**Kick-off: arc welding arm**

We're to develop a six-axis arc welding robot arm that carries its own wire spool, wire feeder and torch. The customer supplies machine builders, who bolt the arm into their own welding cells. They expect it to arrive as one unit, to fit the risers and torch mounts they already stock, and to be looked after by people who didn't build it.

What it has to do:
- Carry 10 kg at the flange, with a reach of 1,454 mm from the base axis to the wrist centre.
- Reach joint speeds, from the foot outward, of 169, 169, 169, 301, 220 and 743°/s.
- Hold a tool moment of 20 N m on axes 4 and 5, and 10 N m on axis 6.
- Turn through at least 300° at the foot.
- Repeat within ±0.1 mm at the flange.
- Weld at 200 A without a break and 350 A at most, from a 15 kg spool of 1.2 mm wire.
- Weigh no more than 225 kg with a full spool.

The torch works in tight corners between clamps, so nothing near it may catch on a fixture. Spatter, grinding dust and splashes are normal: IP54 for the body, IP67 for the wrist.

What it has to fit:
- Foot: four M16 bolts on a 270 mm square, with two 12 mm dowels on a diagonal, 200 mm apart lengthwise and 290 mm across.
- Tool flange: 62 mm h6 spigot, eight M4 threads on a 56 mm circle, one 4 mm H7 pin hole.
- Supply: 220 V servo stages in the customer's cabinet, 4,500 W in all.

Joint positions must survive a switched-off cabinet. Routine service has to be possible with the foot bolted down.

We'll build 2,000 a year. We're a foundry and machine shop with a sheet-metal section. Castings longer than about 700 mm don't fit our milling machine, only the router.

## Design

**What loads the shoulder**

Axis 2 has the hardest job. With the arm stretched level, the 10 kg payload hangs 1.39 m out and gives 10 × 9.81 × 1.39 = 136 N m. The arm's own parts bring the total to about 550 N m, which is my estimate until the castings are weighed. So mass beyond the elbow must be aluminium, and heavy equipment must stay low.

**Where spool and feeder go**

A full spool weighs 15.7 kg. On the elbow, 0.6 m out, it would add 92 N m and take axis 2 past the 620 N m that its drive holds continuously. The spool therefore rides on the turntable.

The feeder has to be close to the torch to push wire reliably. On the turntable its torch cable would cross two more joints. I put it behind the elbow, 10 mm off the line of axis 4, which leaves a torch cable of about 780 mm.

**Where the torch cable runs**

A cable looped outside the forearm is easy to replace, but it swings into clamps. I run it through the middle of axis 4, between the forearm's cheeks and out through the flange. Everything there must be hollow: a 25 mm guide tube at the elbow and a 44 mm bore at the flange.

The gearing of axis 3 mustn't block that line or the feeder behind it. Its boss has a radius of 77 mm, and the feeder's case hangs 72 mm below axis 4, right above the boss, so the axes need at least 149 mm between them. I use 200 mm, which leaves room for ribs.

**Link lengths and a one-sided arm**

Axis 2 stands 168 mm ahead of axis 1. The lower arm is 606 mm and the forearm 650 mm, so reach is 168 + 606 + √(200² + 650²) = 1,454 mm.

A forked lower arm would need a second shoulder bearing and would enclose motor 2. A single arm on one side leaves the other side free for motor 2 and the spool. The forearm comes back to the middle plane, so its weight hangs close to the shoulder reducer, whose angular contact bearings carry it.

**Drives, joint by joint**

Axes 1 and 2 each have a 2 kW motor of 6.4 N m and a 121:1 cycloidal reducer. That is 774 N m before losses; I count on 620, with 1,800 N m at peak. At full stretch, axis 2 has only about 70 N m left for continuous acceleration, so fast cycles there use the peak rating.

Axis 3 has a 1 kW motor and a smaller 121:1 unit, which limits it to 245 N m. Payload, wrist (about 4 kg) and forearm (about 9 kg) need 9.81 × (10 × 0.78 + 4 × 0.73 + 9 × 0.52) = 151 N m. The barrel and drive 4 add a little more, at a short lever.

Axis 4 needs a hollow reducer, so its 400 W motor lies beside the barrel and drives by belt, 80:1 overall. Axis 5 has 150 W and 100:1. The strain wave unit limits axis 4 to 39 N m, and motor 5 gives axis 5 about 33 N m after losses, against 20 N m from the tool.

**Axis 6 from inside the forearm**

A motor on the wrist would be simplest, but a body 40 mm square and 105 mm long would sit where the torch enters corners. Motors 5 and 6 therefore lie across the forearm, 70 mm above the line of axis 4. Motor 6 drives through a belt (14:50), a bevel pair (16:32) and a spur pair (14:78), or 39.8:1. Its 0.48 N m becomes 19 N m, about 16 after losses.

The price is play and coupling. The pinion sits in an eccentric sleeve that sets its mesh. I expect about 6 minutes of play, or 0.09 mm at a torch tip 52 mm off the axis. The controller must also correct axis 6 whenever axis 5 turns.

**Cables round a turning foot**

A hollow first reducer would take the cables up its centre, but would push the motor aside. I keep motor 1 on the axis and use the ring of space round the reducer. The arm's harness and the welding harness each roll as a loose U in their own half of a drum 139 mm high. This allows ±167°.

Further up, the arm's harness runs inside the lower arm. The wrist leads cross axis 4 in another rolling U, between the shaft and a PET liner.

**Stops that bend**

Axes 1 to 3 have stop pins of tempered 42CrMo4 with polyurethane sleeves, about 4° beyond the travel. Axis 2 is the hardest case: 1,800 N m at 119 mm is 15.1 kN. It acts about 36 mm from the socket, so an 18 mm pin sees 15,100 × 36 / 972 = 560 MPa over its fully plastic section. Its skin yields a little. The level arm's weight can add 550 N m, which makes 730 MPa against a least yield of 750 for this steel: too close, so the pin must be thicker or stronger. In a runaway it bends, and is then replaced. Axes 4 to 6 have only controller limits and brakes.

**Castings, covers and plates**

At 2,000 a year, sand casting suits the large bodies. Base and turntable are cast iron, low down where mass does little harm. The lower arm is ductile iron, because its lugs take the stop blows. Elbow housing, forearm and wrist housing are A356. All have draft, and stock where they are machined.

At 774 mm, the lower arm goes on the router, where both its seats are cut from one side in one set-up. The four covers of elbow and forearm have walls of only about 3 mm, so they are die cast in A380. Brackets and panels are laser-cut steel.

**Live wire and power**

The welding wire is live back to the spool. Feeder, conduit fitting and spool hub are therefore all insulated from the arm. The feeder passes the lower arm by only about 6 mm, which needs checking on the first castings.

The large motors draw 7.5 × 1,800 / 620 = 21.8 A at peak on a 311 V bus. Their socket has 40 A, 830 V contacts; encoder signals have a separate socket.

**Building and servicing**

Reducer 1 and motor 1 go into the turntable, which is then bolted to the base from below. Reducer 2, motor 2 and the lower arm follow, then the elbow, built on the bench. The forearm, the wrist, the equipment and the last covers come after that.

Two screws release a rear hatch with the cells that keep the encoder counts. Behind it is the grease nipple of reducer 1. Replacing that reducer still means unbolting the foot.

**Check against the brief**

- Reach 1,454 mm: met.
- Payload 10 kg: open until the castings are weighed. By estimate, axis 2 is at roughly nine tenths of its rating. The duty cycle is to be tested.
- Speeds: to be tested. They need 3,400 to 4,930 rpm from motors rated at 3,000, so the top speeds must be confirmed with the supplier.
- Tool moments: met, with 39, 33 and 16 N m.
- Turn at the foot: met, 334°.
- Repeatability: to be tested. One minute of lost motion in reducer 1 moves the outstretched flange 0.45 mm, so its maker must state that figure; the play of axis 6 is a risk at the torch tip.
- Welding current: 200 A in 48 mm² is 4.2 A/mm². Heating at 200 and 350 A is to be tested.
- Spool: met, 15 kg.
- Nothing to catch near the torch: not shown yet. From the forearm on, the cables run inside, but the fork is open: whether the torch cable bows out when axis 5 bends must be worked out.
- Mass: met by estimate, 201 kg.
- Supply: 220 V met. The motors' ratings add up to 5,700 W, so 4,500 W holds only while they don't all work fully at once; to be measured, and capped by the controller if need be.
- IP54 and IP67: to be tested. The connector plate's short sides are the weak place in the body.
- Foot and flange: the foot is met. The flange's drawing still lacks the spigot's h6, and its pin hole holds a pressed-in pin; the buyer must say whether the stocked mounts take it.
- Positions with the cabinet off: met, by the cells.
- Service with the foot bolted down: met for routine work.
- Cable life: to be tested. The rolling loops have little margin in bend radius, and the torch cable bends tighter than its makers like. Before release it needs a cable made for that radius, or less travel on axis 5.

design.py (build123d, millimetres) builds the pieces and their assembly, and ends with product, the parts list, where each made piece names the folder of its shop programs. Its other words: bodies: what moves as one, the first standing still; joins: how the copies of a body hold; joints: a tree, each at 0 in the pose drawn; couples: gears, screws, belts and cables; cables: drawn only; order: each copy with the way it comes from, and how far; show: about six seconds of the product at work; stands: false if it is held, hung or bolted down; mounted: what a wall, door or bench holds; yearly: how many are made in a year; spec: the ratings, loads, sizes and flows of such a product; drives: what moves each axis; tools: tool points with their payload; unit: two parts of one bought reducer or screw; harnesses: wires and cables with their ends, holds and runs, cut to length; tolerances: datums, sizes and fits that matter, by piece. Part 1 of 5:

FILE: design.py
"""Six-axis hollow-wrist arc welding robot, 10 kg, 1454 mm, with spool, feeder and torch."""
import math
from functools import cache
from typing import NamedTuple

from build123d import *


# ---------------------------------------------------------------- places and features
UP = (Align.CENTER, Align.CENTER, Align.MIN)
CORNER = (Align.MIN, Align.MIN, Align.MIN)
CENTRE = (0, 0)
DRAFT = math.tan(math.radians(1.2))
STOCK = 3  # machining stock on castings
LEAD_IN = 0.5
EDGE_BREAK = 0.3  # chamfer on cut edges that a hand meets


def polar(radius, angle, centre=CENTRE):
    return centre[0] + radius * math.cos(math.radians(angle)), centre[1] + radius * math.sin(math.radians(angle))


def ring(d, count, start=0.0, centre=CENTRE):
    return [polar(d / 2, start + 360 * k / count, centre) for k in range(count)]


def grid(width, height, centre=CENTRE):
    return [(centre[0] + a * width / 2, centre[1] + b * height / 2) for a, b in ((-1, -1), (1, -1), (1, 1), (-1, 1))]


def oblong(width, height, radius, centre=CENTRE):
    return [(*corner, radius) for corner in grid(width, height, centre)]


def swung(points, angle, centre=CENTRE):
    return [(*polar(math.hypot(x, y), angle + math.degrees(math.atan2(y, x)), centre), *rest) for x, y, *rest in points]


def on_x(x, out, points=(CENTRE,)):
    return [Plane((x, y, z), (0, 1, 0), (out, 0, 0)).location for y, z in points]


def on_y(y, out, points=(CENTRE,)):
    return [Plane((x, y, z), (1, 0, 0), (0, out, 0)).location for x, z in points]


def on_z(z, out, points=(CENTRE,)):
    return [Plane((x, y, z), (1, 0, 0), (0, 0, out)).location for x, y in points]


def rim(corners, inset=0.0):
    """A closed line through corners (x, y, radius), anticlockwise, moved inward by inset."""
    points, turns, edges = [Vector(c[0], c[1]) for c in corners], [], []
    for k, corner in enumerate(corners):
        a, b = (points[k] - points[k - 1]).normalized(), (points[(k + 1) % len(points)] - points[k]).normalized()
        angle = math.atan2(a.cross(b).Z, a.dot(b))
        inward = Vector(-a.Y - b.Y, a.X + b.X).normalized()
        tip = points[k] + inward * (inset / math.cos(angle / 2))
        radius = max(corner[2] - math.copysign(1, angle) * inset, 1) if len(corner) > 2 else 0
        run, rise = radius * abs(math.tan(angle / 2)), math.copysign(radius / math.cos(angle / 2) - radius, angle)
        turns.append((tip - a * run, tip + inward * rise, tip + b * run))
    for k, (start, middle, end) in enumerate(turns):
        if (start - turns[k - 1][2]).length > 1e-6:
            edges.append(Edge.make_line(turns[k - 1][2], start))
        if (end - start).length > 1e-6:
            edges.append(Edge.make_three_point_arc(start, middle, end))
    return Wire(edges)


def prism(corners, plane, low, high, inset=0.0):
    return Solid.extrude(plane.offset(low) * Face(rim(corners, inset)), plane.z_dir * (high - low))


def stack(corners, plane, levels, edge=(0, 0)):
    """An outline lofted through levels (height, inset), with an edge radius at each end."""
    solid = Solid.make_loft([plane.offset(height) * rim(corners, inset) for height, inset in levels], ruled=True)
    for (height, _), radius in zip((levels[0], levels[-1]), edge):
        if radius:
            solid = solid.fillet(radius, [e for e in solid.edges() if abs(plane.to_local_coords(e @ 0.5).Z - height) < 1e-4])
    return solid


def slab(corners, y0, y1, edge=(0, 0), true_at=0):
    """A side outline (x, z) cast from y0 to y1, drafted both ways from the parting at y = 0."""
    return stack(corners, Plane.XZ, [(-y, DRAFT * (abs(y) - abs(true_at))) for y in ((y0, 0, y1) if y0 < 0 < y1 else (y0, y1))], edge)


def block(x0, x1, y0, y1, z0, z1):
    return Solid.make_box(x1 - x0, y1 - y0, z1 - z0, Plane((x0, y0, z0)))


def half_section(*corners):
    """The section (r, z) of a round piece, to be revolved about z."""
    return Plane.XZ * Face(rim(corners))


class Holes(NamedTuple):
    """Like holes. kind: drilled, reamed, milled (flat floor), bored (a fit, with a lead-in), tapped (blind) or threaded (through)."""
    places: list
    d: float
    depth: float
    kind: str = "drilled"
    above: float = 0  # metal that is cleared over the mouth


PITCH = {3: 0.5, 4: 0.7, 5: 0.8, 6: 1, 8: 1.25, 10: 1.5, 12: 1.5, 14: 2, 42: 3}
TAP_DRILL = {3: 2.5, 4: 3.3, 5: 4.2, 6: 5, 8: 6.8, 10: 8.5, 12: 10.5, 14: 12}
TAP_RUN_OUT = 2.5  # pitches of drilled hole under a blind thread


def bore_out(cuts):
    """Takes the holes out of the piece that is being built."""
    for holes in cuts.values():
        r, depth, top = holes.d / 2, holes.depth, holes.above
        wall = [(r, -depth), (r, top)]
        if holes.kind == "tapped":
            core = TAP_DRILL[holes.d] / 2
            wall = [(core, -depth - TAP_RUN_OUT * PITCH[holes.d]), (core, -depth)] + wall
        if holes.kind == "bored":
            wall = [(r, -depth), (r, -LEAD_IN), (r + LEAD_IN + 0.5, 0.5)]
        tool = Solid.revolve(half_section((0, wall[0][1]), *wall, (0, wall[-1][1])), 360, Axis.Z)
        add([tool.moved(place) for place in holes.places], mode=Mode.SUBTRACT)


def on_rim(corners, inset, points):
    """The places at inset from an outline that lie nearest to points."""
    line = rim(corners, inset)
    return [(round(p.X, 1), round(p.Y, 1)) for p in (line.closest_points(Vector(*near))[0] for near in points)]


def pear(big, small, distance):
    """The outline round two circles, the small one along +x."""
    slope = math.asin((big - small) / distance)
    rear, front = big * (1 + math.sin(slope)) / math.cos(slope), small * (1 - math.sin(slope)) / math.cos(slope)
    return [(-big, -rear, big), (distance + small, -front, small), (distance + small, front, small), (-big, rear, big)]


def belt_centres(small, big, teeth):
    spare = (teeth - (small + big) / 2) * BELT_PITCH
    return (spare + math.sqrt(spare ** 2 - 2 * ((big - small) * BELT_PITCH / math.pi) ** 2)) / 4


# ---------------------------------------------------------------- axes and pose
SHOULDER = (168, 442)  # axis 2: ahead of axis 1, above the floor
ARM_LENGTH, ELBOW_OFFSET, FOREARM_LENGTH, FLANGE_X = 606, 200, 650, 100
LEAN, RISE, DROP = 22.5, 28.5, 70.5  # lower arm back, forearm up, wrist down
TRAVEL_1, TRAVEL_2 = 167, (-90, 155)  # each way; from upright
ARM = Pos(SHOULDER[0], 0, SHOULDER[1]) * Rot(0, -LEAN, 0)  # on axis 2, z along the lower arm
FORE = ARM * Pos(0, 0, ARM_LENGTH) * Rot(0, LEAN - RISE, 0) * Pos(0, 0, ELBOW_OFFSET)  # x along axis 4
WRIST = FORE * Pos(FOREARM_LENGTH, 0, 0) * Rot(0, DROP, 0)  # x along axis 6
ARM_TOP, ELBOW, KNUCKLE = (0, ARM_LENGTH), (0, -ELBOW_OFFSET), (FOREARM_LENGTH, 0)


# ---------------------------------------------------------------- drives
class Servo(NamedTuple):
    frame: float
    length: float
    flange: float
    spigot: float
    spigot_height: float
    circle: float
    hole: float
    shaft: float
    shaft_length: float


class Cycloidal(NamedTuple):
    outside: float
    flange: float
    spigot: float
    spigot_depth: float
    circle: float
    screw: float
    carrier: float
    height: float  # case seat to output face
    bolts: list
    bolt: float
    motor_gap: float  # case seat to motor flange


class StrainWave(NamedTuple):
    outside: float
    flange: float
    circle: float
    body: float
    output: float
    height: float
    output_circle: float


class StopPin(NamedTuple):
    d: float
    socket: float
    free: float  # socket's mouth to tip
    neck: float
    buffer: float  # outside of the sleeve on the neck


SERVO_2KW = Servo(130, 170, 12, 110, 6, 145, 9, 22, 55)
SERVO_1KW = SERVO_2KW._replace(length=160)
SERVO_400W = Servo(60, 105, 7, 50, 3, 70, 5.5, 14, 30)
SERVO_150W = Servo(40, 105, 5, 30, 2.5, 46, 4.5, 8, 23)
ENCODER_CAP, SOCKET_MOUTH = (92, 28), (74, 54)  # cap diameter and height; power and encoder mouths from the axis
POWER_SOCKET, ENCODER_SOCKET = 48, 14  # from the motor's rear end
SMALL_SOCKETS = (36, 44), (68, 76)  # power and encoder, from a wrist motor's flange
SEALED_SOCKETS, SEALED_MOUTH = (70, 94), 40  # the same of motor 4, which stands in the open, and their mouths from its axis
RV80 = Cycloidal(190, 24, 160, 21, 175, 8, 136, 45, grid(80, 56) + ring(85, 2), 14, 70)
RV25 = Cycloidal(145, 20, 124, 17, 135, 6, 100, 40, grid(60, 42) + ring(65, 2), 10, 80)
CASE_SCREWS, CARRIER_PILOT, GREASE_PORT = 16, 50, (0, -38)
VENT_RADIUS = 74  # the second grease port, from the axis
# The end stops are pins of tough steel. They hold a drive's peak torque, take up a runaway by bending at their socket's mouth, and are then replaced.
# The large pin bends at 826 N m, 30 degrees for the 430 J of axis 1 with its rotor; the small one at 245 N m, 21 degrees for the 90 J of axis 3.
LARGE_STOP, SMALL_STOP, BUFFER_LENGTH = StopPin(18, 58, 42, 14, 18), StopPin(12, 42, 28, 10, 16), 14
STOP_GROOVE = (45, 16, 7)  # for the large pin's set screw: from the mouth, floor diameter, width
OVERRUN = 4  # degrees from the end of a range to its buffer
ZERO_PIN, WRIST_ZERO_PIN = 6, 4  # an axis is mastered with a gauge pin in a hole on each side of its joint
WAVE25 = StrainWave(110, 9, 98, 85, 72, 38, 58)
WAVE20 = StrainWave(90, 7, 81, 70, 54, 28, 33)
WAVE_SCREWS, WAVE_BOLTS = 12, 8
WAVE25_BORE, WAVE25_INPUT, WAVE25_INPUT_CIRCLE, WAVE25_TAIL = 29, 42, 35.5, 17
SLIP, TIGHT, SEAL_GRIP = 0.03, 0.02, 0.2  # play of a spigot; interference of a bearing seat, and of a seal
BOND, NIP, SHIM = 0.1, 0.1, 0.5  # play of a bonded seat, the gap that lets screws clamp a bearing's ring, and the middle size of a set of shims
O_RING, O_RING_SEAT, PORT_RING, CARRIER_RING = 2.4, 1.9, 12, (38, 6)  # cord, depth of its seat, bores
BELT_PITCH, BELT_WIDTH, BELT_LAND, BELT_BACK = 5, 9, 0.57, 1.17  # HTD 5M
GROOVE_WIDTH, GROOVE_DEPTH, PULLEY_WIDTH = 3.2, 2.16, 13
BELT_4, BELT_5, BELT_6 = (25, 40, 76), (16, 20, 128), (14, 50, 165)  # teeth: motor pulley, driven pulley, belt
BEVEL_TEETH, SPUR_TEETH, MODULE, SHIFT, BACKLASH = (16, 32), (14, 78), 1, 0.4, 0.02
# Play of axis 6: spur pair 3.5, bevel pair 1.5 and needles 1, in all 6 minutes, or 0.09 at the torch's tip.
FLAT = 0.5  # depth of a flat under a set screw; one that drives a flatted bore is twice as deep
KEYS = {22: (6, 2.5, 36), 14: (5, 2, 14), 8: (3, 1.2, 12)}  # DIN 6885, by shaft: width, height over the shaft, length
SHEET, THIN_SHEET, PLATE, THICK_PLATE = 3.04, 1.52, 4.76, 6.35

# ---------------------------------------------------------------- cable holds
MAIN_BUNDLE, WELD_BUNDLE, LEAD_BUNDLE, SLEEVE, CLIP_WALL, CLIP_REACH = 20, 18, 11, 17, 1.5, 9
CLIP_NUT = 5  # height of the nut in the foot of a clip that is screwed from behind
SADDLE_WIDTH, SADDLE_HOLE, SADDLE_FOOT, SADDLE_SCREW = 14, 5.5, 20, 13  # foot's end and screw, from the bundle's side


def clip_screw(centre, heading, bundle):
    return polar(bundle / 2 + CLIP_REACH, heading + 90, centre)


def saddle_screws(centre, heading, bundle):
    return ring(bundle + 2 * SADDLE_SCREW, 2, heading + 90, centre)


# ---------------------------------------------------------------- base
FOOT, FOOT_FRONT = [(-205, -160, 4), (162, -160, 15), (162, 160, 15), (-205, 160, 4)], 160
FOOT_PADS = [oblong(140, 110, 12, (x, y)) for x in (-110, 88) for y in (-103, 103)]
FOOT_TOP, FOOT_BOLTS, FOOT_DOWELS = 20, grid(270, 270), [(-100, -145), (100, 145)]
BOX_SIDE = [(-299, 161, 8), (-212, 161, 14), (-182, 108, 26), (-124, 108, 50), (-72, 134, 8)]
BOX = [(x, -y, r) for x, y, r in BOX_SIDE] + BOX_SIDE[::-1]
BOX_LOW, BOX_TOP, BOX_FACE, BOX_MIDDLE = 8, 141, -285, 75
DRUM, DRUM_BORE, DRUM_TOP, BASE_FLOOR = 318, 298, 153, 16
PEDESTAL_TOP, PEDESTAL_UNDER, PEDESTAL_PILOT = 52, 30, 3
STOP_RIB = [(-247, -20, 18), (-150, -15, 2), (-150, 15, 2), (-247, 20, 18)]
ZERO_1, EARTH_PAD = (-226, 0), (-172, 146)
DRUM_SEAL = (DRUM_BORE, 306, 4)  # bore, outside, depth of its seat
GREASE_INLET, GREASE_PIPE = on_x(-RV80.carrier / 2 - 2, -1, [(0, 42)]), 150  # its nipple lies behind the battery hatch
GLIDE_RADII, GLIDE_ARC, GLIDE_SHEET = (100, 134), (-114, 120), 1.5  # one on the floor and one under the turntable
TAPE, GLIDE_TAPE, HUB_TAPE = 0.5, (34, 100), (98, 50)  # thickness; lower edge and width on the drum's wall, and on the turntable's hub
GLIDE_SCREWS = [polar(GLIDE_RADII[0] + 6, angle) for angle in (GLIDE_ARC[0] + 6, sum(GLIDE_ARC) / 2, GLIDE_ARC[1] - 6)]
PANEL = oblong(316, 131, 5, (0, BOX_MIDDLE))
PANEL_SCREWS, HATCH_SCREWS = [at for width in (302, 180) for at in grid(width, 119, (0, BOX_MIDDLE))], ring(119, 2, 90, (0, BOX_MIDDLE))
HATCH, HATCH_WINDOW = oblong(64, 131, 3, (0, BOX_MIDDLE)), oblong(58, 98, 3, (0, BOX_MIDDLE))  # width and window
HATCH_SPONGE, HATCH_GAP = 1.5, 1  # its gasket, free and fitted
LOOP_RADIUS = 126  # the two loops go round axis 1 in opposite senses, each in its own half of the drum, so they never lie side by side
MAIN_LOOP, WELD_LOOP = ((polar(LOOP_RADIUS, angle), angle + 90) for angle in (134, 232))  # their clips: place, heading
LOOP_SCREWS = [clip_screw(*MAIN_LOOP, MAIN_BUNDLE), clip_screw(*WELD_LOOP, WELD_BUNDLE)]
BASE_CUTS = {
    "anchor holes": Holes(on_z(0, -1, FOOT_BOLTS), 18, FOOT_TOP + 1),
    "dowel holes": Holes(on_z(0, -1, FOOT_DOWELS), 12, FOOT_TOP + 1, "reamed"),
    "bolt seats": Holes(on_z(PEDESTAL_UNDER, -1), 122, 0, "milled", PEDESTAL_UNDER),
    "carrier bolts": Holes(on_z(PEDESTAL_UNDER, -1, swung(RV80.bolts, 90)), 15, PEDESTAL_TOP - PEDESTAL_UNDER + 1),
    "grease port": Holes(on_z(PEDESTAL_UNDER, -1), 10, PEDESTAL_TOP + PEDESTAL_PILOT + STOCK - PEDESTAL_UNDER, "threaded"),
    "O-ring seat": Holes(on_z(PEDESTAL_TOP, 1, swung([GREASE_PORT], 90)), PORT_RING + 5, O_RING_SEAT, "milled"),
    "clip screws": Holes(on_z(BASE_FLOOR, 1, LOOP_SCREWS), 5, BASE_FLOOR, "threaded"),
    "panel screws": Holes(on_x(BOX_FACE, -1, PANEL_SCREWS + HATCH_SCREWS), 5, 10, "tapped"),
    "grease way": Holes(GREASE_INLET, TAP_DRILL[10], RV80.carrier / 2 + 2),
    "grease inlet": Holes(GREASE_INLET, 10, 13, "tapped"),
    "seal seat": Holes(on_z(DRUM_TOP, 1), DRUM_SEAL[1], DRUM_SEAL[2], "bored"),
    "glide sheet screws": Holes(on_z(BASE_FLOOR, 1, GLIDE_SCREWS), 4, BASE_FLOOR, "threaded"),
    "drain": Holes(on_z(BASE_FLOOR, 1, [(-140, 0)]), 5, BASE_FLOOR),
    "zero hole": Holes(on_z(DRUM_TOP, 1, [ZERO_1]), ZERO_PIN, 9, "reamed"),
    "earth thread": Holes(on_z(FOOT_TOP + 3, 1, [EARTH_PAD]), 6, 12, "tapped"),
}
HAN_PLACES, HAN_CUT_OUT, HAN_HOLES = [(122, BOX_MIDDLE), (57, BOX_MIDDLE)], (35, 86), (32, 103)  # heavy-duty bulkhead housing, size 16 B
HAN_SCREWS = [p for centre in HAN_PLACES for p in grid(*HAN_HOLES, centre)]
HAN_INSERT = (-14, 6, 26)  # an insert's rear, the back of its frame, and its face, from the plate
HAN_MODULE, HAN_PITCH, HAN_FRAME, PHASE_MODULES = (30, 14.2), 14.65, 14, 3  # a 16 B frame takes four modules: three for phases, one for the brakes
LARGE_CONTACT, SMALL_CONTACT, CONTACT_DEPTH = (4, 6.5), (1.6, 3.2), 8  # pin and well, for 40 A and for 10 A
PHASE_CONTACTS = [(LARGE_CONTACT, -2.6, (9, 0, 3, 1)), (SMALL_CONTACT, 4.2, (6.5, 0, 4, 1))]  # contact, offset in its module, pitches and counts
BRAKE_CONTACTS = [(SMALL_CONTACT, 0, (6.5, 4.4, 4, 3))]
FEEDER_SOCKET, WELD_TERMINAL, EARTH_POINT = (-52, 106), (-64, 52), (-125, 42)
GAS_INLETS = [(-88, 116), (-122, 116), (-110, 84)]
BOARD, BOARD_PLACE, BOARD_STANDOFF = (56, 96, 1.6), (0, BOX_MIDDLE), 8
BOARD_HOLES, BOARD_CORNER, CELL_X, CELL_Y, HOLDER_PEGS = (46, 86), 2, 9.5, -13, [(-6, 2.75), (6, 49.23)]

# ---------------------------------------------------------------- turntable
SEAT_1 = PEDESTAL_TOP + RV80.height
DISH_UNDER, DISH_FLOOR, DISH_TOP, DISH_WALL = 155, SEAT_1 + RV80.motor_gap, 290, 8
DISH_CENTRE, DISH_RADIUS, HUB = (-20, 0), 185, RV80.outside + 6
DISH_ROWS = [(168, 180, 1), (230, 198, 1.2), (290, 220, 1.55), (350, 242, 1.6), (412, 264, 1.2)]  # height, front of the wall, fullness of its left flank
DISH_RIM = [(-230, 440), (-230, DISH_TOP + STOCK), (-68, DISH_TOP + STOCK), (-64, DISH_TOP)]
DISH_SWEEP = DISH_RIM + [(130, DISH_TOP, 260), (290, 420), (290, 440)]
DISH_HOOD = DISH_RIM + [(66, DISH_TOP, 90), (165, 316, 76), (190, 165), (300, 165), (300, 440)]
UPRIGHT = [(66, 160), (172, 160), (186, 200, 150), (266, 415), (66, 415)]
UPRIGHT_RIB = [(72, 140, 8), (90, 140, 8), (90, 286, 30), (116, 346, 68), (82, 424, 8), (68, 412, 8), (96, 346, 50), (72, 290, 48)]
# Inside the dish the upright's rib flares out over the hub, and blends into a thick floor that tapers away to each side.
THICK_FLOOR, FLARE_TOP = 182, 270
UPRIGHT_FOOT = [(64, 160), (180, 160), (180, THICK_FLOOR), (96, THICK_FLOOR, 24), (86, FLARE_TOP), (76, FLARE_TOP), (71, DISH_FLOOR - 1, 6), (64, DISH_FLOOR - 1)]  # from the side
UPRIGHT_FLARE = [(-168, 160), (140, 160), (52, THICK_FLOOR, 30), (2, FLARE_TOP), (-62, FLARE_TOP), (-80, THICK_FLOOR, 30)]  # from the front
SEAT_2, BOSS_2, BOSS_2_FACE, WEB_2 = -53, 208, -84, (-55, -39)
MOTOR_2_FACE, MOTOR_2_PAD = SEAT_2 + RV80.motor_gap, 177
LUG_2_RADII, LUG_2_ANGLE, LUG_2_HALF, ZERO_2 = (111, 134), 112, 15.5, (115, 96)  # the lower arm's lug; radius and angle of the shoulder's zero hole
UPRIGHT_FACE, STOP_2_RADIUS, STOP_2_FACES = -69, 119, (-70, 22)
STOP_2_SPREAD = LUG_2_HALF + OVERRUN + math.degrees(math.asin(LARGE_STOP.buffer / 2 / STOP_2_RADIUS))
STOPS_2 = [(LUG_2_ANGLE - end + side * STOP_2_SPREAD, side) for end, side in zip(TRAVEL_2, (1, -1))]  # each pin's angle, and the side that it bends to
STOP_2_LUG = [(94, -18), (STOP_2_RADIUS + 18, -18, 18), (STOP_2_RADIUS + 18, 33, 18), (86, 42)]
STOP_2_RELIEF = oblong(19, 35, 9.5, (STOP_2_RADIUS, 8))
STOP_1, STOP_1_HEIGHT = (170, 0), 10
STOP_1_RELIEF, STOP_1_BOSS = oblong(19, 58, 9.5, STOP_1), [(-42, 160), (40, 160), (40, 196, 12), (20, 254, 10), (-42, 254)]
STOP_1_MOUTH, STOP_2_MOUTH = DISH_UNDER - STOP_1_HEIGHT + LARGE_STOP.free, BOSS_2_FACE + LARGE_STOP.free
STOP_2_SCREW_ANGLES = (180, -21)  # each set screw stands square to the face that it is drilled from: the rear lug's round, and the bowl's leaning front
LARGE_STOPS = on_z(STOP_1_MOUTH, -1, [STOP_1]) + [on_y(STOP_2_MOUTH, -1, [polar(STOP_2_RADIUS, angle, SHOULDER)])[0] * Rot(0, 0, turn) for (angle, _), turn in zip(STOPS_2, STOP_2_SCREW_ANGLES)]
STOP_SCREWS = [stop * on_x(STOP_GROOVE[1] / 2, 1, [(0, -STOP_GROOVE[0])])[0] for stop in LARGE_STOPS]  # where their tips bear
ZERO_LUG, ZERO_LUG_FACES = swung(oblong(36, 26, 4, (110, 0)), ZERO_2[1], SHOULDER), (-68, -44)
EYE_BOLTS = on_z(DISH_TOP, 1, [(-42, 166), (-42, -172)]) + on_z(SHOULDER[1] + BOSS_2 / 2 + 2, 1, [(SHOULDER[0] + 14, -6)])  # three M10 eye bolts lift the robot
DISH_DRAINS = [polar(162, angle) for angle in (40, 95, 172, -40, -112)]  # outside the drum's seal
SIDE_BOX = [(-160, 176, 20), (96, 176, 22), (90, 215, 22), (14, DISH_TOP, 16), (-160, DISH_TOP, 6)]
SIDE_BOX_FACE, SIDE_BOX_FLOOR = -210, -170
SIDE_SCREWS = on_rim(SIDE_BOX, 6, [(-150, 290), (-80, 290), (-120, 176), (-31, 176), (52, 176), (72, 235)])
SIDE_BOLT, WELD_GLAND, SLEEVE_EXIT = (-8, 268), (-120, 260), ((28, 230), 44)
TOP_COVER_EDGE, MOTOR_1_PAD_FRONT = -72, 62
TOP_SCREWS = [polar(DISH_RADIUS - 8, angle, DISH_CENTRE) for angle in (115, 147, 180, 213)] + [(-90, -203)]
SPOOL_PAD_FACE, SPOOL_BOLTS = 189, grid(100, 62, (-2, 220))
LEAD_CLIP = ((-66, 112), 30)
# A split cable entry frame shuts the cable window. Cut-out and screws are those of a heavy-duty connector of size 24 B; its collar stands clear of water in the dish.
ENTRY, ENTRY_SEAT, ENTRY_FRAME, ENTRY_CUT_OUT, ENTRY_HOLES = (-119, 0), 186, (58, 147, 17), (36, 112), (32, 130)
CABLE_WINDOW, ENTRY_COLLAR = oblong(*ENTRY_CUT_OUT, 8, ENTRY), oblong(ENTRY_FRAME[0] + 2, ENTRY_FRAME[1] + 2, 7, ENTRY)
ENTRY_GROMMETS, ENTRY_WAYS = grid(42, 105), {"weld": (0, -31.5, WELD_BUNDLE), "main": (0, 10.5, SLEEVE), "lead": (-10.5, 42, LEAD_BUNDLE)}
VENTS = on_z(DISH_FLOOR - 1, 1, [(0, -VENT_RADIUS)]) + on_y(MOTOR_2_FACE, 1, [polar(VENT_RADIUS, 90, SHOULDER)])
TURNTABLE_CUTS = {
    "reducer 1 bore": Holes(on_z(SEAT_1, -1), RV80.spigot, RV80.spigot_depth + 1, "bored"),
    "motor 1 bore": Holes(on_z(DISH_FLOOR, 1), SERVO_2KW.spigot, RV80.motor_gap - RV80.spigot_depth, "bored"),
    "reducer 1 screws": Holes(on_z(SEAT_1, -1, ring(RV80.circle, CASE_SCREWS)), 8, 19, "tapped"),
    "motor 1 screws": Holes(on_z(DISH_FLOOR, 1, ring(SERVO_2KW.circle, 4, 45)), 8, 16, "tapped"),
    "reducer 2 recess": Holes(on_y(BOSS_2_FACE, -1, [SHOULDER]), RV80.outside + 2, SEAT_2 - BOSS_2_FACE, "milled"),
    "reducer 2 bore": Holes(on_y(SEAT_2, -1, [SHOULDER]), RV80.spigot, RV80.spigot_depth + 1, "bored"),
    "motor 2 seat": Holes(on_y(MOTOR_2_FACE, 1, [SHOULDER]), 180, 0, "milled", 4),
    "motor 2 bore": Holes(on_y(MOTOR_2_FACE, 1, [SHOULDER]), SERVO_2KW.spigot, RV80.motor_gap - RV80.spigot_depth, "bored"),
    "reducer 2 screws": Holes(on_y(SEAT_2, -1, ring(RV80.circle, CASE_SCREWS, 0, SHOULDER)), 8, 19, "tapped"),
    "motor 2 screws": Holes(on_y(MOTOR_2_FACE, 1, ring(SERVO_2KW.circle, 4, 45, SHOULDER)), 8, 16, "tapped"),
    "zero hole 1": Holes(on_z(171, -1, [ZERO_1]), ZERO_PIN, 19, "reamed"),
    "zero hole 2": Holes(on_y(ZERO_LUG_FACES[0], -1, [polar(*ZERO_2, SHOULDER)]), ZERO_PIN, 25, "reamed"),
    "stop socket 1": Holes(LARGE_STOPS[:1], LARGE_STOP.d, LARGE_STOP.socket + 1, "reamed", STOP_1_MOUTH - DISH_UNDER),
    "stop sockets 2": Holes(LARGE_STOPS[1:], LARGE_STOP.d, LARGE_STOP.socket + 1, "reamed", STOP_2_MOUTH - STOP_2_FACES[0]),
    "stop screw 1": Holes([STOP_SCREWS[0] * Pos(0, 0, 22)], 6, 22, "threaded"),
    "stop screws 2": Holes([place * Pos(0, 0, 16) for place in STOP_SCREWS[1:]], 6, 16, "threaded"),
    "eye bolts": Holes(EYE_BOLTS, 10, 18, "tapped"),
    "drains": Holes(on_z(DISH_UNDER, -1, DISH_DRAINS), 6.8, 24),
    "vent ways": Holes(VENTS, TAP_DRILL[12], RV80.motor_gap - RV80.spigot_depth),
    "vent ports": Holes(VENTS, 12, 13, "tapped"),
    "loop clip screws": Holes(on_z(DISH_FLOOR - 1, 1, LOOP_SCREWS), 5.5, 11.5),
    "lead clip screw": Holes(on_z(DISH_FLOOR - 1, 1, [clip_screw(*LEAD_CLIP, LEAD_BUNDLE)]), 5, 11, "threaded"),
    "glide sheet screws": Holes(on_z(DISH_UNDER, -1, GLIDE_SCREWS[::2]), 4, 11, "threaded"),
    "front glide sheet screw": Holes(on_z(DISH_UNDER, -1, GLIDE_SCREWS[1:2]), 4, 9, "tapped"),
    "cable entry screws": Holes(on_z(ENTRY_SEAT, 1, grid(*ENTRY_HOLES, ENTRY)), 4, 10, "tapped"),
    "side plate screws": Holes(on_y(SIDE_BOX_FACE, -1, SIDE_SCREWS), 4, 9, "tapped"),
    "side plate bolt": Holes(on_y(SIDE_BOX_FACE, -1, [SIDE_BOLT]), 8, 16, "tapped"),
    "saddle screws": Holes(on_y(SIDE_BOX_FLOOR, -1, saddle_screws(*SLEEVE_EXIT, SLEEVE)), 5, 10, "tapped"),
    "cover screws": Holes(on_z(DISH_TOP, 1, TOP_SCREWS), 4, 8, "tapped"),
    "spool bracket bolts": Holes(on_y(SPOOL_PAD_FACE, 1, SPOOL_BOLTS), 10, 19, "tapped"),
}

# ---------------------------------------------------------------- lower arm
# height, rear, front, inner face, outer edge, crown
ARM_ROWS = [(0, -98, 98, -87, -125, 10), (30, -98, 93, -87, -127, 12), (60, -99, 81, -88, -132, 15), (130, -100, 55, -97, -151, 18),
            (210, -100, 40, -115, -170, 15), (300, -97, 34, -123, -178, 14), (400, -91, 40, -121, -173, 14),
            (480, -83, 52, -114, -155, 15), (550, -76, 65, -102, -139, 12), (ARM_LENGTH, -70, 70, -98, -135, 8)]
ARM_WALL, ARM_HOLLOW = 8, (92, 540)
ARM_SEAT_2, SEAT_3, CARRIER_2_TURN = SEAT_2 - RV80.height, -70, 18
ARM_SEAT_3 = SEAT_3 - RV25.height
SCOOP_STOCK = 1.5  # of the scoops' cast floors over the bolt seats
SCOOP_2, SCOOP_2_FLOOR = swung(pear(88, 40, 128), 100), ARM_SEAT_2 - 20
SCOOP_3, SCOOP_3_FLOOR = swung(pear(62, 36, 120), -100, ARM_TOP), ARM_SEAT_3 - 16
ARM_SADDLES = [((-24, 138), 98, -134), ((-20, 482), 84, -133)]  # place, heading, pad
WELD_SADDLES = [((-28, 195), 92, -189), ((-26, 397), 88, -190)]
LUG_2_FACE, LUG_3, LUG_3_FACE = -72, (7, 504), -78
LUG_2 = [(*polar(LUG_2_RADII[k], LUG_2_ANGLE + side * LUG_2_HALF), 3) for k, side in ((0, -1), (1, -1), (1, 1), (0, 1))]
ARM_CUTS = {
    "shoulder seat": Holes(on_y(ARM_ROWS[0][3] - 3, 1), RV80.carrier, ARM_ROWS[0][3] - 3 - ARM_SEAT_2, "bored"),
    "shoulder relief": Holes(on_y(ARM_ROWS[0][3] - 3, 1), RV80.carrier + 8, 0, "milled", 4),
    "elbow seat": Holes(on_y(ARM_ROWS[-1][3] - 5, 1, [ARM_TOP]), RV25.carrier, ARM_ROWS[-1][3] - 5 - ARM_SEAT_3, "bored"),
    "elbow relief": Holes(on_y(ARM_ROWS[-1][3] - 5, 1, [ARM_TOP]), RV25.carrier + 8, 0, "milled", 6),
    "shoulder bolt seats": Holes(on_y(SCOOP_2_FLOOR, -1), 130, 0, "milled", 2),
    "elbow bolt seats": Holes(on_y(SCOOP_3_FLOOR, -1, [ARM_TOP]), 98, 0, "milled", 2),
    "shoulder bolts": Holes(on_y(SCOOP_2_FLOOR, -1, swung(RV80.bolts, CARRIER_2_TURN)), 15, 21),
    "elbow bolts": Holes(on_y(SCOOP_3_FLOOR, -1, swung(RV25.bolts, 0, ARM_TOP)), 11, 17),
    "shoulder grease port": Holes(on_y(SCOOP_2_FLOOR, -1, swung([GREASE_PORT], CARRIER_2_TURN)), 10, 20, "threaded"),
    "elbow grease port": Holes(on_y(SCOOP_3_FLOOR, -1, swung([GREASE_PORT], 0, ARM_TOP)), 10, 16, "threaded"),
    "shoulder O-ring seat": Holes(on_y(ARM_SEAT_2, 1, swung([GREASE_PORT], CARRIER_2_TURN)), PORT_RING + 5, O_RING_SEAT, "milled"),
    "elbow O-ring seat": Holes(on_y(ARM_SEAT_3, 1, swung([GREASE_PORT], 0, ARM_TOP)), PORT_RING + 5, O_RING_SEAT, "milled"),
    "shoulder zero hole": Holes(on_y(LUG_2_FACE, 1, [polar(ZERO_2[0], LUG_2_ANGLE)]), ZERO_PIN, 10, "reamed"),
    "elbow zero hole": Holes(on_y(LUG_3_FACE, 1, [LUG_3]), ZERO_PIN, 10, "reamed"),
    **{f"{end} saddle screws": Holes(on_y(y, -1, saddle_screws(at, way, SLEEVE)), 5, 10, "tapped") for end, (at, way, y) in zip(("shoulder", "elbow"), ARM_SADDLES)},
    **{f"{end} clamp screws": Holes(on_y(y, -1, saddle_screws(at, way, WELD_BUNDLE)), 5, 20, "threaded") for end, (at, way, y) in zip(("shoulder", "elbow"), WELD_SADDLES)},
}

# ---------------------------------------------------------------- elbow
MOTOR_3_FACE, MOTOR_3_SEAT, GEAR_BOSS_3 = SEAT_3 + RV25.motor_gap, 134, 154
BARREL, BARREL_REAR, BARREL_FRONT, SEAT_4 = 152, 100, 272, 150
MOTOR_4 = (belt_centres(*BELT_4), 0)
PEAR_SIDE = [(-77, 77, 76), (25, 77, 76), (61, 52, 40), (MOTOR_4[0] + 50, 49.5, 49)]
PEAR = [(y, -z, r) for y, z, r in PEAR_SIDE] + PEAR_SIDE[::-1]
BELT_4_X, BELT_COVER_HEIGHT = 130.5, 35
BELT_COVER_SCREWS = on_rim(PEAR, 5.5, [(-50, 60), (-50, -60), (48, 70), (48, -70), (145, 35), (145, -35)])
MOTOR_4_SLOTS, MOTOR_4_PLATE, MOTOR_4_PAD_EDGE = (26, 76), (60, 90), BARREL / 2 + 0.5
ELBOW_WEB = [(-44, -200, 9), (58, -280, 12), (268, -74, 9), (268, -30, 9), (112, -30, 9), (112, -102, 26), (-44, -94, 12)]
ELBOW_RIBS = [[(80, -255, 4), (266, -72, 4), (240, -62, 4), (72, -238, 4)], [(-42, -114, 4), (104, -122, 20), (132, -100, 4), (132, -50, 4), (114, -50, 4), (114, -104, 26), (-42, -96, 6)]]
ELBOW_POCKET = [(72, -158, 8), (104, -160, 8), (104, -116, 8), (22, -112, 5)]
ELBOW_PASSAGE = [(116, -150, 10), (146, -166, 10), (228, -86, 8), (228, -72, 4), (168, -72, 4), (158, -86, 4), (128, -86, 8)]
CABLE_BOX = [(BARREL_REAR, -108, 30), (256, -88, 48), (256, 72, 48), (BARREL_REAR, 72, 30)]
CABLE_COVER = [(84, -79, 5), (118, -111, 5), (126, -104.6, 6), *CABLE_BOX[1:], (BARREL_REAR, -62, 14)]
CABLE_COVER_CROWN = [(94, -82, 5), (115, -102, 5), (154, -62, 22), (216, -60, 22), (216, 46, 26), (134, 46, 26), (134, -40, 26)]
CROWN_ROWS = [(0, 0), (0.34, 0.05), (0.68, 0.28), (0.9, 0.64), (1, 1)]  # share of the height, share of the way from rim to crown
CABLE_BOX_FACE, CABLE_COVER_HEIGHT = -137, 38
CABLE_COVER_SCREWS = on_rim(CABLE_BOX, 5.5, [(148, 72), (190, 72), (256, 18), (256, -24), (190, -100), (100, 20)])
SLEEVE_ENTRY = ((140, -54), 47)
CABLE_PLATE, CABLE_PLATE_D, CABLE_PLATE_FACE, ELBOW_BUNDLE = (140, -138), 66, 25, 10
CABLE_PLATE_SCREWS = ring(CABLE_PLATE_D - 12, 4, 45)
BRACKET_FACE, BRACKET_BOLTS = -80, [(-38, z) for z in (-160, -193, -226)]
STOP_3_RADIUS, STOP_3_ANGLES, STOP_3_FACE = 98, (10, 108), -76
STOP_3_BOSSES = [polar(STOP_3_RADIUS, angle + 2 * side, ELBOW) for angle, side in zip(STOP_3_ANGLES, (1, -1))]  # set off to the side that the pin bends to
STOPS_3, STOP_3_MOUTH = [polar(STOP_3_RADIUS, angle, ELBOW) for angle in STOP_3_ANGLES], STOP_3_FACE - BUFFER_LENGTH + SMALL_STOP.free
ELBOW_OUTLETS = [(-112, 42), (-112, 14), (-114, -22)]
SUPPORT_BEARING, SUPPORT_X, BARREL_SEAL = (120, 136, 8), 255, (120, 136, 6)
USER_PADS, USER_PAD_TOP = (163, 228), 84
ZERO_3 = polar(math.dist(LUG_3, ARM_TOP), -10, ELBOW)
ZERO_4, ZERO_4_LENGTH = swung(oblong(16, WRIST_ZERO_PIN, WRIST_ZERO_PIN / 2, (BARREL / 2 + 3, 0)), -45), 8  # an open groove on each side of the joint: the pin is laid in across both
TIE_BRIDGE = (178, -85, 54)  # the middle of the bar in the cable box that the wrist leads are tied to
# The wrist leads cross axis 4 as a greased U, 76 wide, that rolls round the barrel between a liner and the shaft's drum: one leg is tied, and the other clipped to the shaft.
BARREL_BORE, SHAFT_CLIP, WRIST_LOOP_TURN = 136, (56, 35), -120  # the clip's radius and angle, and the angle at which the U lies
LINER, LINER_X, LINER_SEAM, LINER_NOTCH = 0.5, (171, 249), 2, (118, 160, 190)  # thickness, ends, degrees open; from, to and end of the leads' way in

ELBOW_CUTS = {
    "reducer 3 seat": Holes(on_y(SEAT_3, -1, [ELBOW]), 160, 0, "milled", 4),
    "cable plate seat": Holes(on_y(CABLE_PLATE_FACE, 1, [CABLE_PLATE]), CABLE_PLATE_D + 6, 0, "milled", 4),
    "reducer 3 bore": Holes(on_y(SEAT_3, -1, [ELBOW]), RV25.spigot, RV25.spigot_depth + 1, "bored"),
    "motor 3 bore": Holes(on_y(MOTOR_3_FACE, 1, [ELBOW]), SERVO_1KW.spigot, 28, "bored"),
    "reducer 3 screws": Holes(on_y(SEAT_3, -1, ring(RV25.circle, CASE_SCREWS, 0, ELBOW)), 6, 13, "tapped"),
    "motor 3 screws": Holes(on_y(MOTOR_3_FACE, 1, ring(SERVO_1KW.circle, 4, 45, ELBOW)), 8, 16, "tapped"),
    "reducer 4 recess": Holes(on_x(SEAT_4, -1), WAVE25.outside + 4, 0, "milled", 10),
    "reducer 4 bore": Holes(on_x(SEAT_4, -1), WAVE25.body, 17, "bored"),
    "reducer 4 screws": Holes(on_x(SEAT_4, -1, ring(WAVE25.circle, WAVE_SCREWS)), 4, 9, "tapped"),
    "support bearing bore": Holes(on_x(BARREL_FRONT, 1), SUPPORT_BEARING[1] + BOND, BARREL_FRONT - SUPPORT_X, "bored"),
    "motor 4 plate screws": Holes(on_x(SEAT_4, 1, grid(*MOTOR_4_SLOTS, MOTOR_4)), 4, 9, "tapped"),
    "belt cover screws": Holes(on_x(BARREL_REAR, -1, BELT_COVER_SCREWS), 4, 10, "tapped"),
    "cable cover screws": Holes(on_y(CABLE_BOX_FACE, -1, CABLE_COVER_SCREWS), 4, 10, "tapped"),
    "saddle screws": Holes(on_y(CABLE_BOX_FACE, -1, saddle_screws(*SLEEVE_ENTRY, SLEEVE)), 5, 10, "threaded"),
    "cable plate screws": Holes(on_y(CABLE_PLATE_FACE, 1, swung(CABLE_PLATE_SCREWS, 0, CABLE_PLATE)), 4, 9, "tapped"),
    "bracket bolts": Holes(on_x(BRACKET_FACE, -1, BRACKET_BOLTS), 8, 14, "tapped"),
    "stop reliefs": Holes(on_y(STOP_3_FACE, -1, STOP_3_BOSSES), 20, STOP_3_MOUTH - STOP_3_FACE, "milled"),
    "stop sockets": Holes(on_y(STOP_3_MOUTH, -1, STOPS_3), SMALL_STOP.d, SMALL_STOP.socket, "reamed", STOP_3_MOUTH - STOP_3_FACE),
    "stop screw seats": Holes(on_y(0, 1, STOPS_3), 11, 0, "milled", 21),
    "stop screws": Holes(on_y(0, 1, STOPS_3), 6.6, 21, above=21),
    "vent port": Holes(on_z(ELBOW[1] - GEAR_BOSS_3 / 2 + 0.5, -1, [(0, -34)]), 12, 19, "threaded"),
    "outlets": Holes(on_x(BARREL_REAR, -1, ELBOW_OUTLETS), 12, 8, "threaded"),
    "user threads": Holes(on_z(USER_PAD_TOP, 1, [(x, y) for x in USER_PADS for y in (-28, 28)]), 6, 8, "tapped"),
    "zero hole 3": Holes(on_y(-62, -1, [ZERO_3]), ZERO_PIN, 21, "reamed"),
    "zero pin's way": Holes(on_y(22, 1, [ZERO_3]), 9, 64, "milled"),
}
GUIDE_TUBE, GUIDE_FLANGE, GUIDE_SCREWS = (25, 28, 130), (56, 4), ring(44, 6, 30)
SHAFT_4_REAR, ROOT_FACE, ROOT_WALL = SEAT_4 + WAVE25.height, 274, 12
SHAFT_4_BORE, SHAFT_4_NOSE, SHAFT_4_FLANGE, SHAFT_4_PILOT, SHAFT_4_JOURNAL = 28.5, 44, 8, 40, 20  # its bore carries the guide tube's nose
WRIST_LEAD, WRIST_LEAD_HOLE, WRIST_BUNDLE = polar(49, 140), 15, 8

# ---------------------------------------------------------------- forearm
FOREARM = [(279, -14, 15), (320, -16, 25), (375, 21, 100), (706, -74, 55), (706, 46, 55), (415, 104, 300), (279, 103, 26)]
FOREARM_ROOT = [(268, -80), (280, -80), (322, -26, 90), (392, 12), (392, 80), (268, 80)]
# x, half width, bottom, top and corner radius of the tunnel that the torch cable runs in
TUNNEL_ROWS = [(288, 37, -37, 37, 36), (330, 41, -62, 39, 38), (410, 57, -90, 41, 36), (445, 64, -90, 54, 40), (475, 64, -90, 84, 46), (520, 64, -110, 160, 46), (720, 64, -130, 160, 46)]
FOREARM_RIDGE, FOREARM_LUG, ZERO_5 = (482, 89), (476, -11), 59
CHEEK_INSIDE, CHEEK_FLOOR, CHEEK_SEAT, FOREARM_FACE, FOREARM_RIM = 64, 69.5, 71, 82.2, 7
GASKET, GASKET_GAP, COVER_HEIGHT, COVER_WALL, COVER_GRIP = 1, 0.8, 18, 3, 8
FOREARM_SCREWS = on_rim(FOREARM, 5.5, [(327, 104), (427, 100), (527, 80), (623, 64), (704, -10), (599, -45), (496, -13), (396, 10), (312, -13), (279, 38)])
WRIST_MOTOR_Z, WRIST_MOTOR_SLOTS = 70, (58, 26)
BELT_5_Y, BELT_6_Y = -89, 87  # at its inner flange belt 5 clears the heads of reducer 5's screws by 1.5
MOTOR_5, MOTOR_6 = ((FOREARM_LENGTH - math.sqrt(belt_centres(*belt) ** 2 - WRIST_MOTOR_Z ** 2), WRIST_MOTOR_Z) for belt in (BELT_5, BELT_6))
MOTOR_ROOM = [(286, 47, 4), (412, 47, 8), (440, 60, 8), (450, 90, 6), (412, 98, 20), (286, 97, 19)]
CHEEK_BEARING, CHEEK_BEARING_FACE, RETAINER_CIRCLE = (60, 78, 10), 77, 85
CHEEK_FLOAT = 0.5  # each way: the reducer's own bearing places the wrist along axis 5
RETAINER_FACE, CHEEK_SHOULDER = CHEEK_BEARING_FACE + CHEEK_FLOAT, CHEEK_BEARING_FACE - CHEEK_BEARING[2] - CHEEK_FLOAT
CHEEK_SEAL, CHEEK_COLLAR = (CHEEK_BEARING[0], 70, 4), 80  # the lip seal runs on the trunnion, in a low collar inside the cheek
FOREARM_CUTS = {
    "root pilot": Holes(on_x(ROOT_FACE, -1), SHAFT_4_NOSE, ROOT_WALL + 3, "bored"),  # right through: it lets in the cutter of the bolt seats
    "root bolt seats": Holes(on_x(ROOT_FACE + ROOT_WALL, 1), 70, 0, "milled", 2.5),
    "root bolts": Holes(on_x(ROOT_FACE, -1, ring(WAVE25.output_circle, WAVE_BOLTS, 22.5)), 6.6, ROOT_WALL + 1),
    "lead hole": Holes(on_x(ROOT_FACE, -1, [WRIST_LEAD]), WRIST_LEAD_HOLE, ROOT_WALL + 3, "milled"),
    "reducer 5 seat": Holes(on_y(-CHEEK_SEAT, -1, [KNUCKLE]), WAVE20.outside + 1, 0, "milled", 12),
    "reducer 5 bore": Holes(on_y(-CHEEK_SEAT, -1, [KNUCKLE]), WAVE20.body, 8, "bored"),
    "reducer 5 screws": Holes(on_y(-CHEEK_SEAT, -1, ring(WAVE20.circle, WAVE_SCREWS, 0, KNUCKLE)), 4, 7, "threaded"),
    "retainer seat": Holes(on_y(RETAINER_FACE, 1, [KNUCKLE]), 93, 0, "milled", 6),
    "bearing bore": Holes(on_y(RETAINER_FACE, 1, [KNUCKLE]), CHEEK_BEARING[1], CHEEK_BEARING[2] + 2 * CHEEK_FLOAT, "bored"),
    "seal bore": Holes(on_y(CHEEK_SHOULDER, 1, [KNUCKLE]), CHEEK_SEAL[1], CHEEK_SEAL[2] + 1.5, "bored"),
    "retainer screws": Holes(on_y(RETAINER_FACE, 1, ring(RETAINER_CIRCLE, 4, 45, KNUCKLE)), 3, 8, "tapped"),
    "motor 5 plate screws": Holes(on_y(-CHEEK_SEAT, -1, grid(*WRIST_MOTOR_SLOTS, MOTOR_5)), 4, 7, "threaded"),
    "motor 6 plate screws": Holes(on_y(CHEEK_SEAT, 1, grid(*WRIST_MOTOR_SLOTS, MOTOR_6)), 4, 7, "threaded"),
    "right cover screws": Holes(on_y(-FOREARM_FACE, -1, FOREARM_SCREWS), 4, 9, "tapped"),
    "left cover screws": Holes(on_y(FOREARM_FACE, 1, FOREARM_SCREWS), 4, 9, "tapped"),
    "zero hole 5": Holes(on_y(-78, -1, [polar(ZERO_5, 0, KNUCKLE)]), WRIST_ZERO_PIN, 15, "reamed"),
}

# ---------------------------------------------------------------- wrist
HEAD_BLOCK, HEAD_REAR, HEAD_FACE, CAP_FACE, CAP_SCREWS = oblong(124, 128, 24), 46, 86, 94, grid(100, 100)
HEAD_LOBE = [(62, 64, 24), (35, 64, 8), (27, 58, 8)]  # a corner boss, and the flute between it and the round middle
HEAD = [(turn * y, turn * z, r) for turn in (1, -1) for y, z, r in [*HEAD_LOBE, (0, 68.4, 60), *((-y, z, r) for y, z, r in HEAD_LOBE[::-1])]]
EAR_INSIDE, EAR_RADII, EAR_BORE, EAR_WALL, TRUNNION_SEAT, TRUNNION_CIRCLE = 23, (42, 36), 44, 10, 59, 52
EAR_SEAT = WAVE20.height - CHEEK_SEAT
WAVE20_PILOT = 20  # the recess in reducer 5's output
LAY_Y = MODULE * sum(SPUR_TEETH) / 2  # pinion shaft, from axis 6
SMALL_BEARING, NEEDLE_BEARING, INPUT_BEARING = (8, 16, 5), (12, 16, 10), (8, 22, 7)  # 688, HK1210, 608-2RS
# At 40 N m the needles take 1300 N of 6200 (static rating), the 688 470 of 650, and the inner 608 920 of 1370; the pinion tilts 0.7 mrad.
LAY_BEARINGS, INPUT_BEARINGS = (24.5, 44.5), (66, 80.5)
INPUT_SEAL, INPUT_SEAL_Y = (12, 19, 5), 79  # between the two 608, with its lip toward the gears
ECCENTRIC, ECCENTRIC_FRONT, THROW, ECCENTRIC_GROOVE, ECCENTRIC_SCREW = 20, 54.5, 0.15, (18.5, 7.5), 36  # the pinion's sleeve
ROLLER_BEARING, ROLLER_X, GEAR_X, GEAR_WIDTH = (60, 90, 13), 69, 56, 10
FRONT_SEAL, REAR_SEAL, REAR_SEAL_X = (62, 76, 6), (50, 58, 4), 49
FLANGE_BORE, FLANGE_SPIGOT, FLANGE_CIRCLE, FLANGE_SCREW_CIRCLE, FLANGE_PILOT = 44, 62, 56, 52.5, 47
FLANGE_SCREWS = [p for k, p in enumerate(ring(FLANGE_SCREW_CIRCLE, 8, 22.5)) if k not in (2, 6)]
FLANGE_PIN = polar(FLANGE_CIRCLE / 2, 292.5)
WRIST_PLUG = (6, 6)  # thread and length; grease goes in at the bevel pair, through the pinion's bearings and out beyond the spur pair
WRIST_CUTS = {
    "through bore": Holes(on_x(REAR_SEAL_X, 1), REAR_SEAL[0] + 2, 5, "milled"),
    "gear room": Holes(on_x(ROLLER_X, 1), 83, ROLLER_X - GEAR_X + 2, "milled"),
    "roller bearing bore": Holes(on_x(HEAD_FACE, 1), ROLLER_BEARING[1], HEAD_FACE - ROLLER_X, "bored"),
    "rear seal bore": Holes(on_x(GEAR_X - 2, 1), REAR_SEAL[1], GEAR_X - 2 - REAR_SEAL_X, "bored"),
    "sleeve bore": Holes(on_x(HEAD_FACE, 1, [(LAY_Y, THROW)]), ECCENTRIC, HEAD_FACE - LAY_BEARINGS[0] + SHIM, "bored"),
    "pinion shaft hole": Holes(on_x(LAY_BEARINGS[0] - SHIM, 1, [(LAY_Y, 0)]), 14, 6),
    "sleeve screw way": Holes(on_z(40, 1, [(ECCENTRIC_SCREW, LAY_Y)]), 6.6, 15),
    "sleeve screw": Holes(on_z(25, 1, [(ECCENTRIC_SCREW, LAY_Y)]), 6, 16, "threaded"),
    "grease inlet": Holes(on_z(37, 1, [(0, LAY_Y)]), WRIST_PLUG[0], 16, "threaded"),
    "grease outlet": Holes(on_z(64, 1, [(GEAR_X + GEAR_WIDTH - 2, 0)]), WRIST_PLUG[0], 23, "threaded"),
    "zero hole 5": Holes(on_y(-62, -1, [(ZERO_5, 0)]), WRIST_ZERO_PIN, 8, "reamed"),
    "cap screws": Holes(on_x(HEAD_FACE, 1, CAP_SCREWS), 4, 12, "tapped"),
    "reducer recess": Holes(on_y(EAR_SEAT - 2, -1), WAVE20.body + 2, 0, "milled", 18),
    "reducer seat": Holes(on_y(EAR_SEAT - 2, -1), WAVE20.output + 1, 2, "milled"),
    "plug bore": Holes(on_y(EAR_SEAT + EAR_WALL, 1), WAVE20_PILOT, EAR_WALL + 1, "reamed"),
    "reducer bolts": Holes(on_y(EAR_SEAT, -1, ring(WAVE20.output_circle, WAVE_BOLTS, 22.5)), 5.5, EAR_WALL + 1),
    "bolt seats": Holes(on_y(EAR_SEAT + EAR_WALL, 1), EAR_BORE - 1, 0, "milled", 12),
    "trunnion seat": Holes(on_y(TRUNNION_SEAT, 1), CHEEK_BEARING[0] + 2, 0, "milled", 4),
    "trunnion bore": Holes(on_y(TRUNNION_SEAT, 1), EAR_BORE, TRUNNION_SEAT - EAR_INSIDE + 1, "bored"),
    "trunnion screws": Holes(on_y(TRUNNION_SEAT, 1, ring(TRUNNION_CIRCLE, 6, 30)), 3, 10, "tapped"),
}

# ---------------------------------------------------------------- welding equipment
SPOOL, SPOOL_D, SPOOL_WIDTH, SPOOL_BORE, SPINDLE_FLANGE, SPINDLE_CIRCLE = (-218, 347), 262, 86, 52, (94, 12), 74
# The hub also takes an ISO 544 S300 spool: bore 50.5, 103 wide, driving hole 10 at 44.5 from the axis.
HUB_D, HUB_LENGTH, HUB_FLANGE, HUB_BEARING, HUB_THREAD, DRIVE_PIN = 50, 104, (110, 4), 62, (42, 38), (44.5, 9.5, 14)
AXLE, BRAKE_DISC, BRAKE_WASHER, BRAKE_SPRING = 20, (20.2, 92, 1.5), (20.1, 28, 2), (2.5, 28, 4, 47, 22)  # the spring: wire, outside, coils, free and fitted length
FITTING_BUSH, FITTING_WASHER = (16.5, 28, 2.5), (16.2, 28, 3)  # hole, collar and its height: they keep the live wire's fitting off the bracket
GUARD_D, GUARD_DEPTH, GUARD_WALL = 322, 100, 2.5
GUARD_SLEEVE = 12  # steel, so that the spindle's screws don't clamp the plastic
SPINDLE_SCREWS = ring(SPINDLE_CIRCLE, 3, -45)
FLAG_TOP, FLAG_RADIUS, CONDUIT = 533, 11, (-328, 260)
FLAG_EDGE = FLAG_TOP - FLAG_RADIUS - THICK_PLATE
SPOOL_BRACKET = [(63, 170, 12), (63, 270, 12), (-67, 270, 30), (-268, 471, 10), (-268, FLAG_EDGE), (-367, FLAG_EDGE), (-367, 426, 10), (-111, 170, 40)]
FEEDER = (-213, -8, -110, 48, -72, 88)  # x, y and z limits of the case
FEEDER_Y = 6  # the feeder stands off axis 4, so that its live case passes clear of the lower arm
FEEDER_AT = FORE * Pos(0, FEEDER_Y, 0)
GUSSET_Y, SHELF_TOP, BRACKET_RADIUS, INSULATOR, WIRE_Z = FEEDER_Y - 2, -82, 7, 4, 8
SHELF_EDGE, FOOT_EDGE = SHELF_TOP - PLATE - BRACKET_RADIUS, BRACKET_FACE - PLATE - BRACKET_RADIUS
FEEDER_BRACKET = [(-233, SHELF_EDGE), (-233, -126, 3), (-140, -148, 110), (-102, -246, 3), (FOOT_EDGE, -246), (FOOT_EDGE, -140), (FOOT_EDGE - 4, -128, 3), (-58, -112, 3), (-58, SHELF_EDGE)]
FEEDER_BOLTS = grid(120, 56, (-145, -64))
GUSSET_HOLES = [(x, -113, 4) for x in (-154, -197)] + [(x, -106, 4) for x in (-70, -118, -166)]  # the upper row keeps clear of the bend
FEEDER_BUSH = (9, 14, 2)  # hole, collar and its height: keeps the live feeder's screws off the bracket
FEEDER_CLIP, FEEDER_BLOCK_Y, FEEDER_INLETS = (-7, -62, -68), 18, [(3, -63), (3, -38), (3, -50)]
TORCH_NECK, TORCH_BEND, TORCH_REACH = 368, 21, 145
MOUNT_GRIP = 10


# ================================================================ castings
def disc(d, centre=CENTRE):
    return oblong(d, d, d / 2, centre)


def round_body(place, *corners):
    return Solid.revolve(half_section(*corners), 360, Axis.Z).moved(place)


def post(place, d, height):
    return Solid.make_cylinder(d / 2, height).moved(place)


@cache
def base_outside():
    def upward(corners, top, edge):
        return stack(corners, Plane.XY, [(BOX_LOW, 0), (top, DRAFT * (top - BOX_LOW))], (0, edge))

    with BuildPart() as body:
        add(upward(FOOT, FOOT_TOP, 3))
        add(upward(BOX, BOX_TOP, 4) & upward(grid(2 * (5 - BOX_FACE), 400), DRUM_TOP, 0))
        for z, radius, outline, inset in ((FOOT_TOP, 7, FOOT, 3.5), (BOX_TOP, 9, BOX, 7.5)):  # blends at the drum's foot
            wall = DRUM / 2 - 0.0176 * (z + radius - BOX_LOW) - 0.3
            blend = round_body(Pos(), (100, z - 1), (wall + 3 * radius, z - 1), (wall + 0.4, z + 0.3, radius), (wall - 0.3, z + radius + 2), (100, z + radius + 2))
            add(blend & prism(outline, Plane.XY, 0, DRUM_TOP, inset))
        revolve(half_section((0, BOX_LOW), (DRUM / 2, BOX_LOW), (DRUM / 2 - 2.6, DRUM_TOP + STOCK), (0, DRUM_TOP + STOCK)))
        add(stack(STOP_RIB, Plane.XY, [(BOX_TOP - 2, 0), (DRUM_TOP - 0.5, 0.5)], (0, 1.2)))
        add(stack(oblong(22, 18, 5, EARTH_PAD), Plane.XY, [(FOOT_TOP - 1, 0), (FOOT_TOP + 3, 0.5)], (0, 1)))
        add(stack(FOOT, Plane.XY, [(4, 0.2), (BOX_LOW, 0)]))
        add([stack(pad, Plane.XY, [(-STOCK, 0.3), (5, 0)]) for pad in FOOT_PADS])
    return body.part


def base_recess():
    return round_body(Pos(), (0, -5), (59, -5), (58, PEDESTAL_UNDER - STOCK, 4), (0, PEDESTAL_UNDER - STOCK))


@cache
def base_room():
    top = PEDESTAL_TOP + STOCK
    with BuildPart() as room:
        revolve(half_section((0, top + PEDESTAL_PILOT), (28, top + PEDESTAL_PILOT), (28, top), (RV80.carrier / 2, top), (RV80.carrier / 2 + 3, BASE_FLOOR, 14),
                             (DRUM_BORE / 2, BASE_FLOOR, 14), (DRUM_BORE / 2, DRUM_TOP), (DRUM_BORE / 2 - 2, DRUM_TOP + 40), (0, DRUM_TOP + 40)))
        add(prism(BOX, Plane.XY, BASE_FLOOR, BOX_TOP - 7, 9) & block(BOX_FACE + 15, -108, -170, 170, 0, BOX_TOP))
        add(prism(oblong(286, 105, 8, (0, BOX_MIDDLE)), Plane.YZ, BOX_FACE - 10, BOX_FACE + 20))
        add([post(place, 9, 30) for place in on_x(BOX_FACE - 10, 1, HAN_SCREWS)])
    return room.part


def make_base():
    with BuildPart() as base:
        add(base_outside())
        add([base_room(), base_recess()], mode=Mode.SUBTRACT)
        add([block(-300, 170, -170, 170, -10, 0), block(-300, 170, -170, 170, DRUM_TOP, 170)], mode=Mode.SUBTRACT)
        add([block(-300, BOX_FACE, -170, 170, 0, DRUM_TOP), block(FOOT_FRONT, 170, -170, 170, 0, FOOT_TOP + 6)], mode=Mode.SUBTRACT)
        pilot = (CARRIER_PILOT - SLIP) / 2  # centres the reducer's carrier
        revolve(half_section((0, PEDESTAL_TOP + PEDESTAL_PILOT), (pilot, PEDESTAL_TOP + PEDESTAL_PILOT), (pilot, PEDESTAL_TOP), (80, PEDESTAL_TOP), (80, 70), (0, 70)), mode=Mode.SUBTRACT)
        bore_out(BASE_CUTS)
    return base.part


def dish(wall, rows):
    """The turntable's bowl: round behind, drawn forward toward the shoulder as it rises."""
    x, r = DISH_CENTRE[0], DISH_RADIUS - wall
    sections = []
    for z, front, fullness in rows:
        nose = [Edge.make_bezier((x, s * r, z), (front - wall, s * r, z), (front - wall, 0, z), weights=[1, w * math.sqrt(0.5), 1]) for s, w in ((-1, 1), (1, fullness))]
        sections.append(Wire([*nose, Edge.make_three_point_arc((x, r, z), (x - r, 0, z), (x, -r, z))]))
    return Solid.make_loft(sections)


def stop_2_outline(corners, angle, side):
    """Corners round one of axis 2's stop pins: outward, and toward the side that it bends to."""
    return swung([(x, side * y, *radius) for x, y, *radius in corners[::side]], angle, SHOULDER)


@cache
def shoulder_boss():
    r = BOSS_2 / 2
    with BuildPart() as boss:
        add(round_body(on_y(0, 1, [SHOULDER])[0], (0, BOSS_2_FACE), (r - 1.5, BOSS_2_FACE, 3), (r, 0), (r - 1, MOTOR_2_FACE - 3, 10),
                       (MOTOR_2_PAD / 2 + 0.5, MOTOR_2_FACE - 3), (MOTOR_2_PAD / 2 - 0.5, MOTOR_2_FACE + STOCK), (0, MOTOR_2_FACE + STOCK)))
        add([slab(stop_2_outline(STOP_2_LUG, *stop), *STOP_2_FACES) for stop in STOPS_2])
        add(slab(ZERO_LUG, *ZERO_LUG_FACES))
        add(slab(oblong(30, 12, 2, (EYE_BOLTS[2].position.X, EYE_BOLTS[2].position.Z - 6)), -20, 7))
    return boss.part
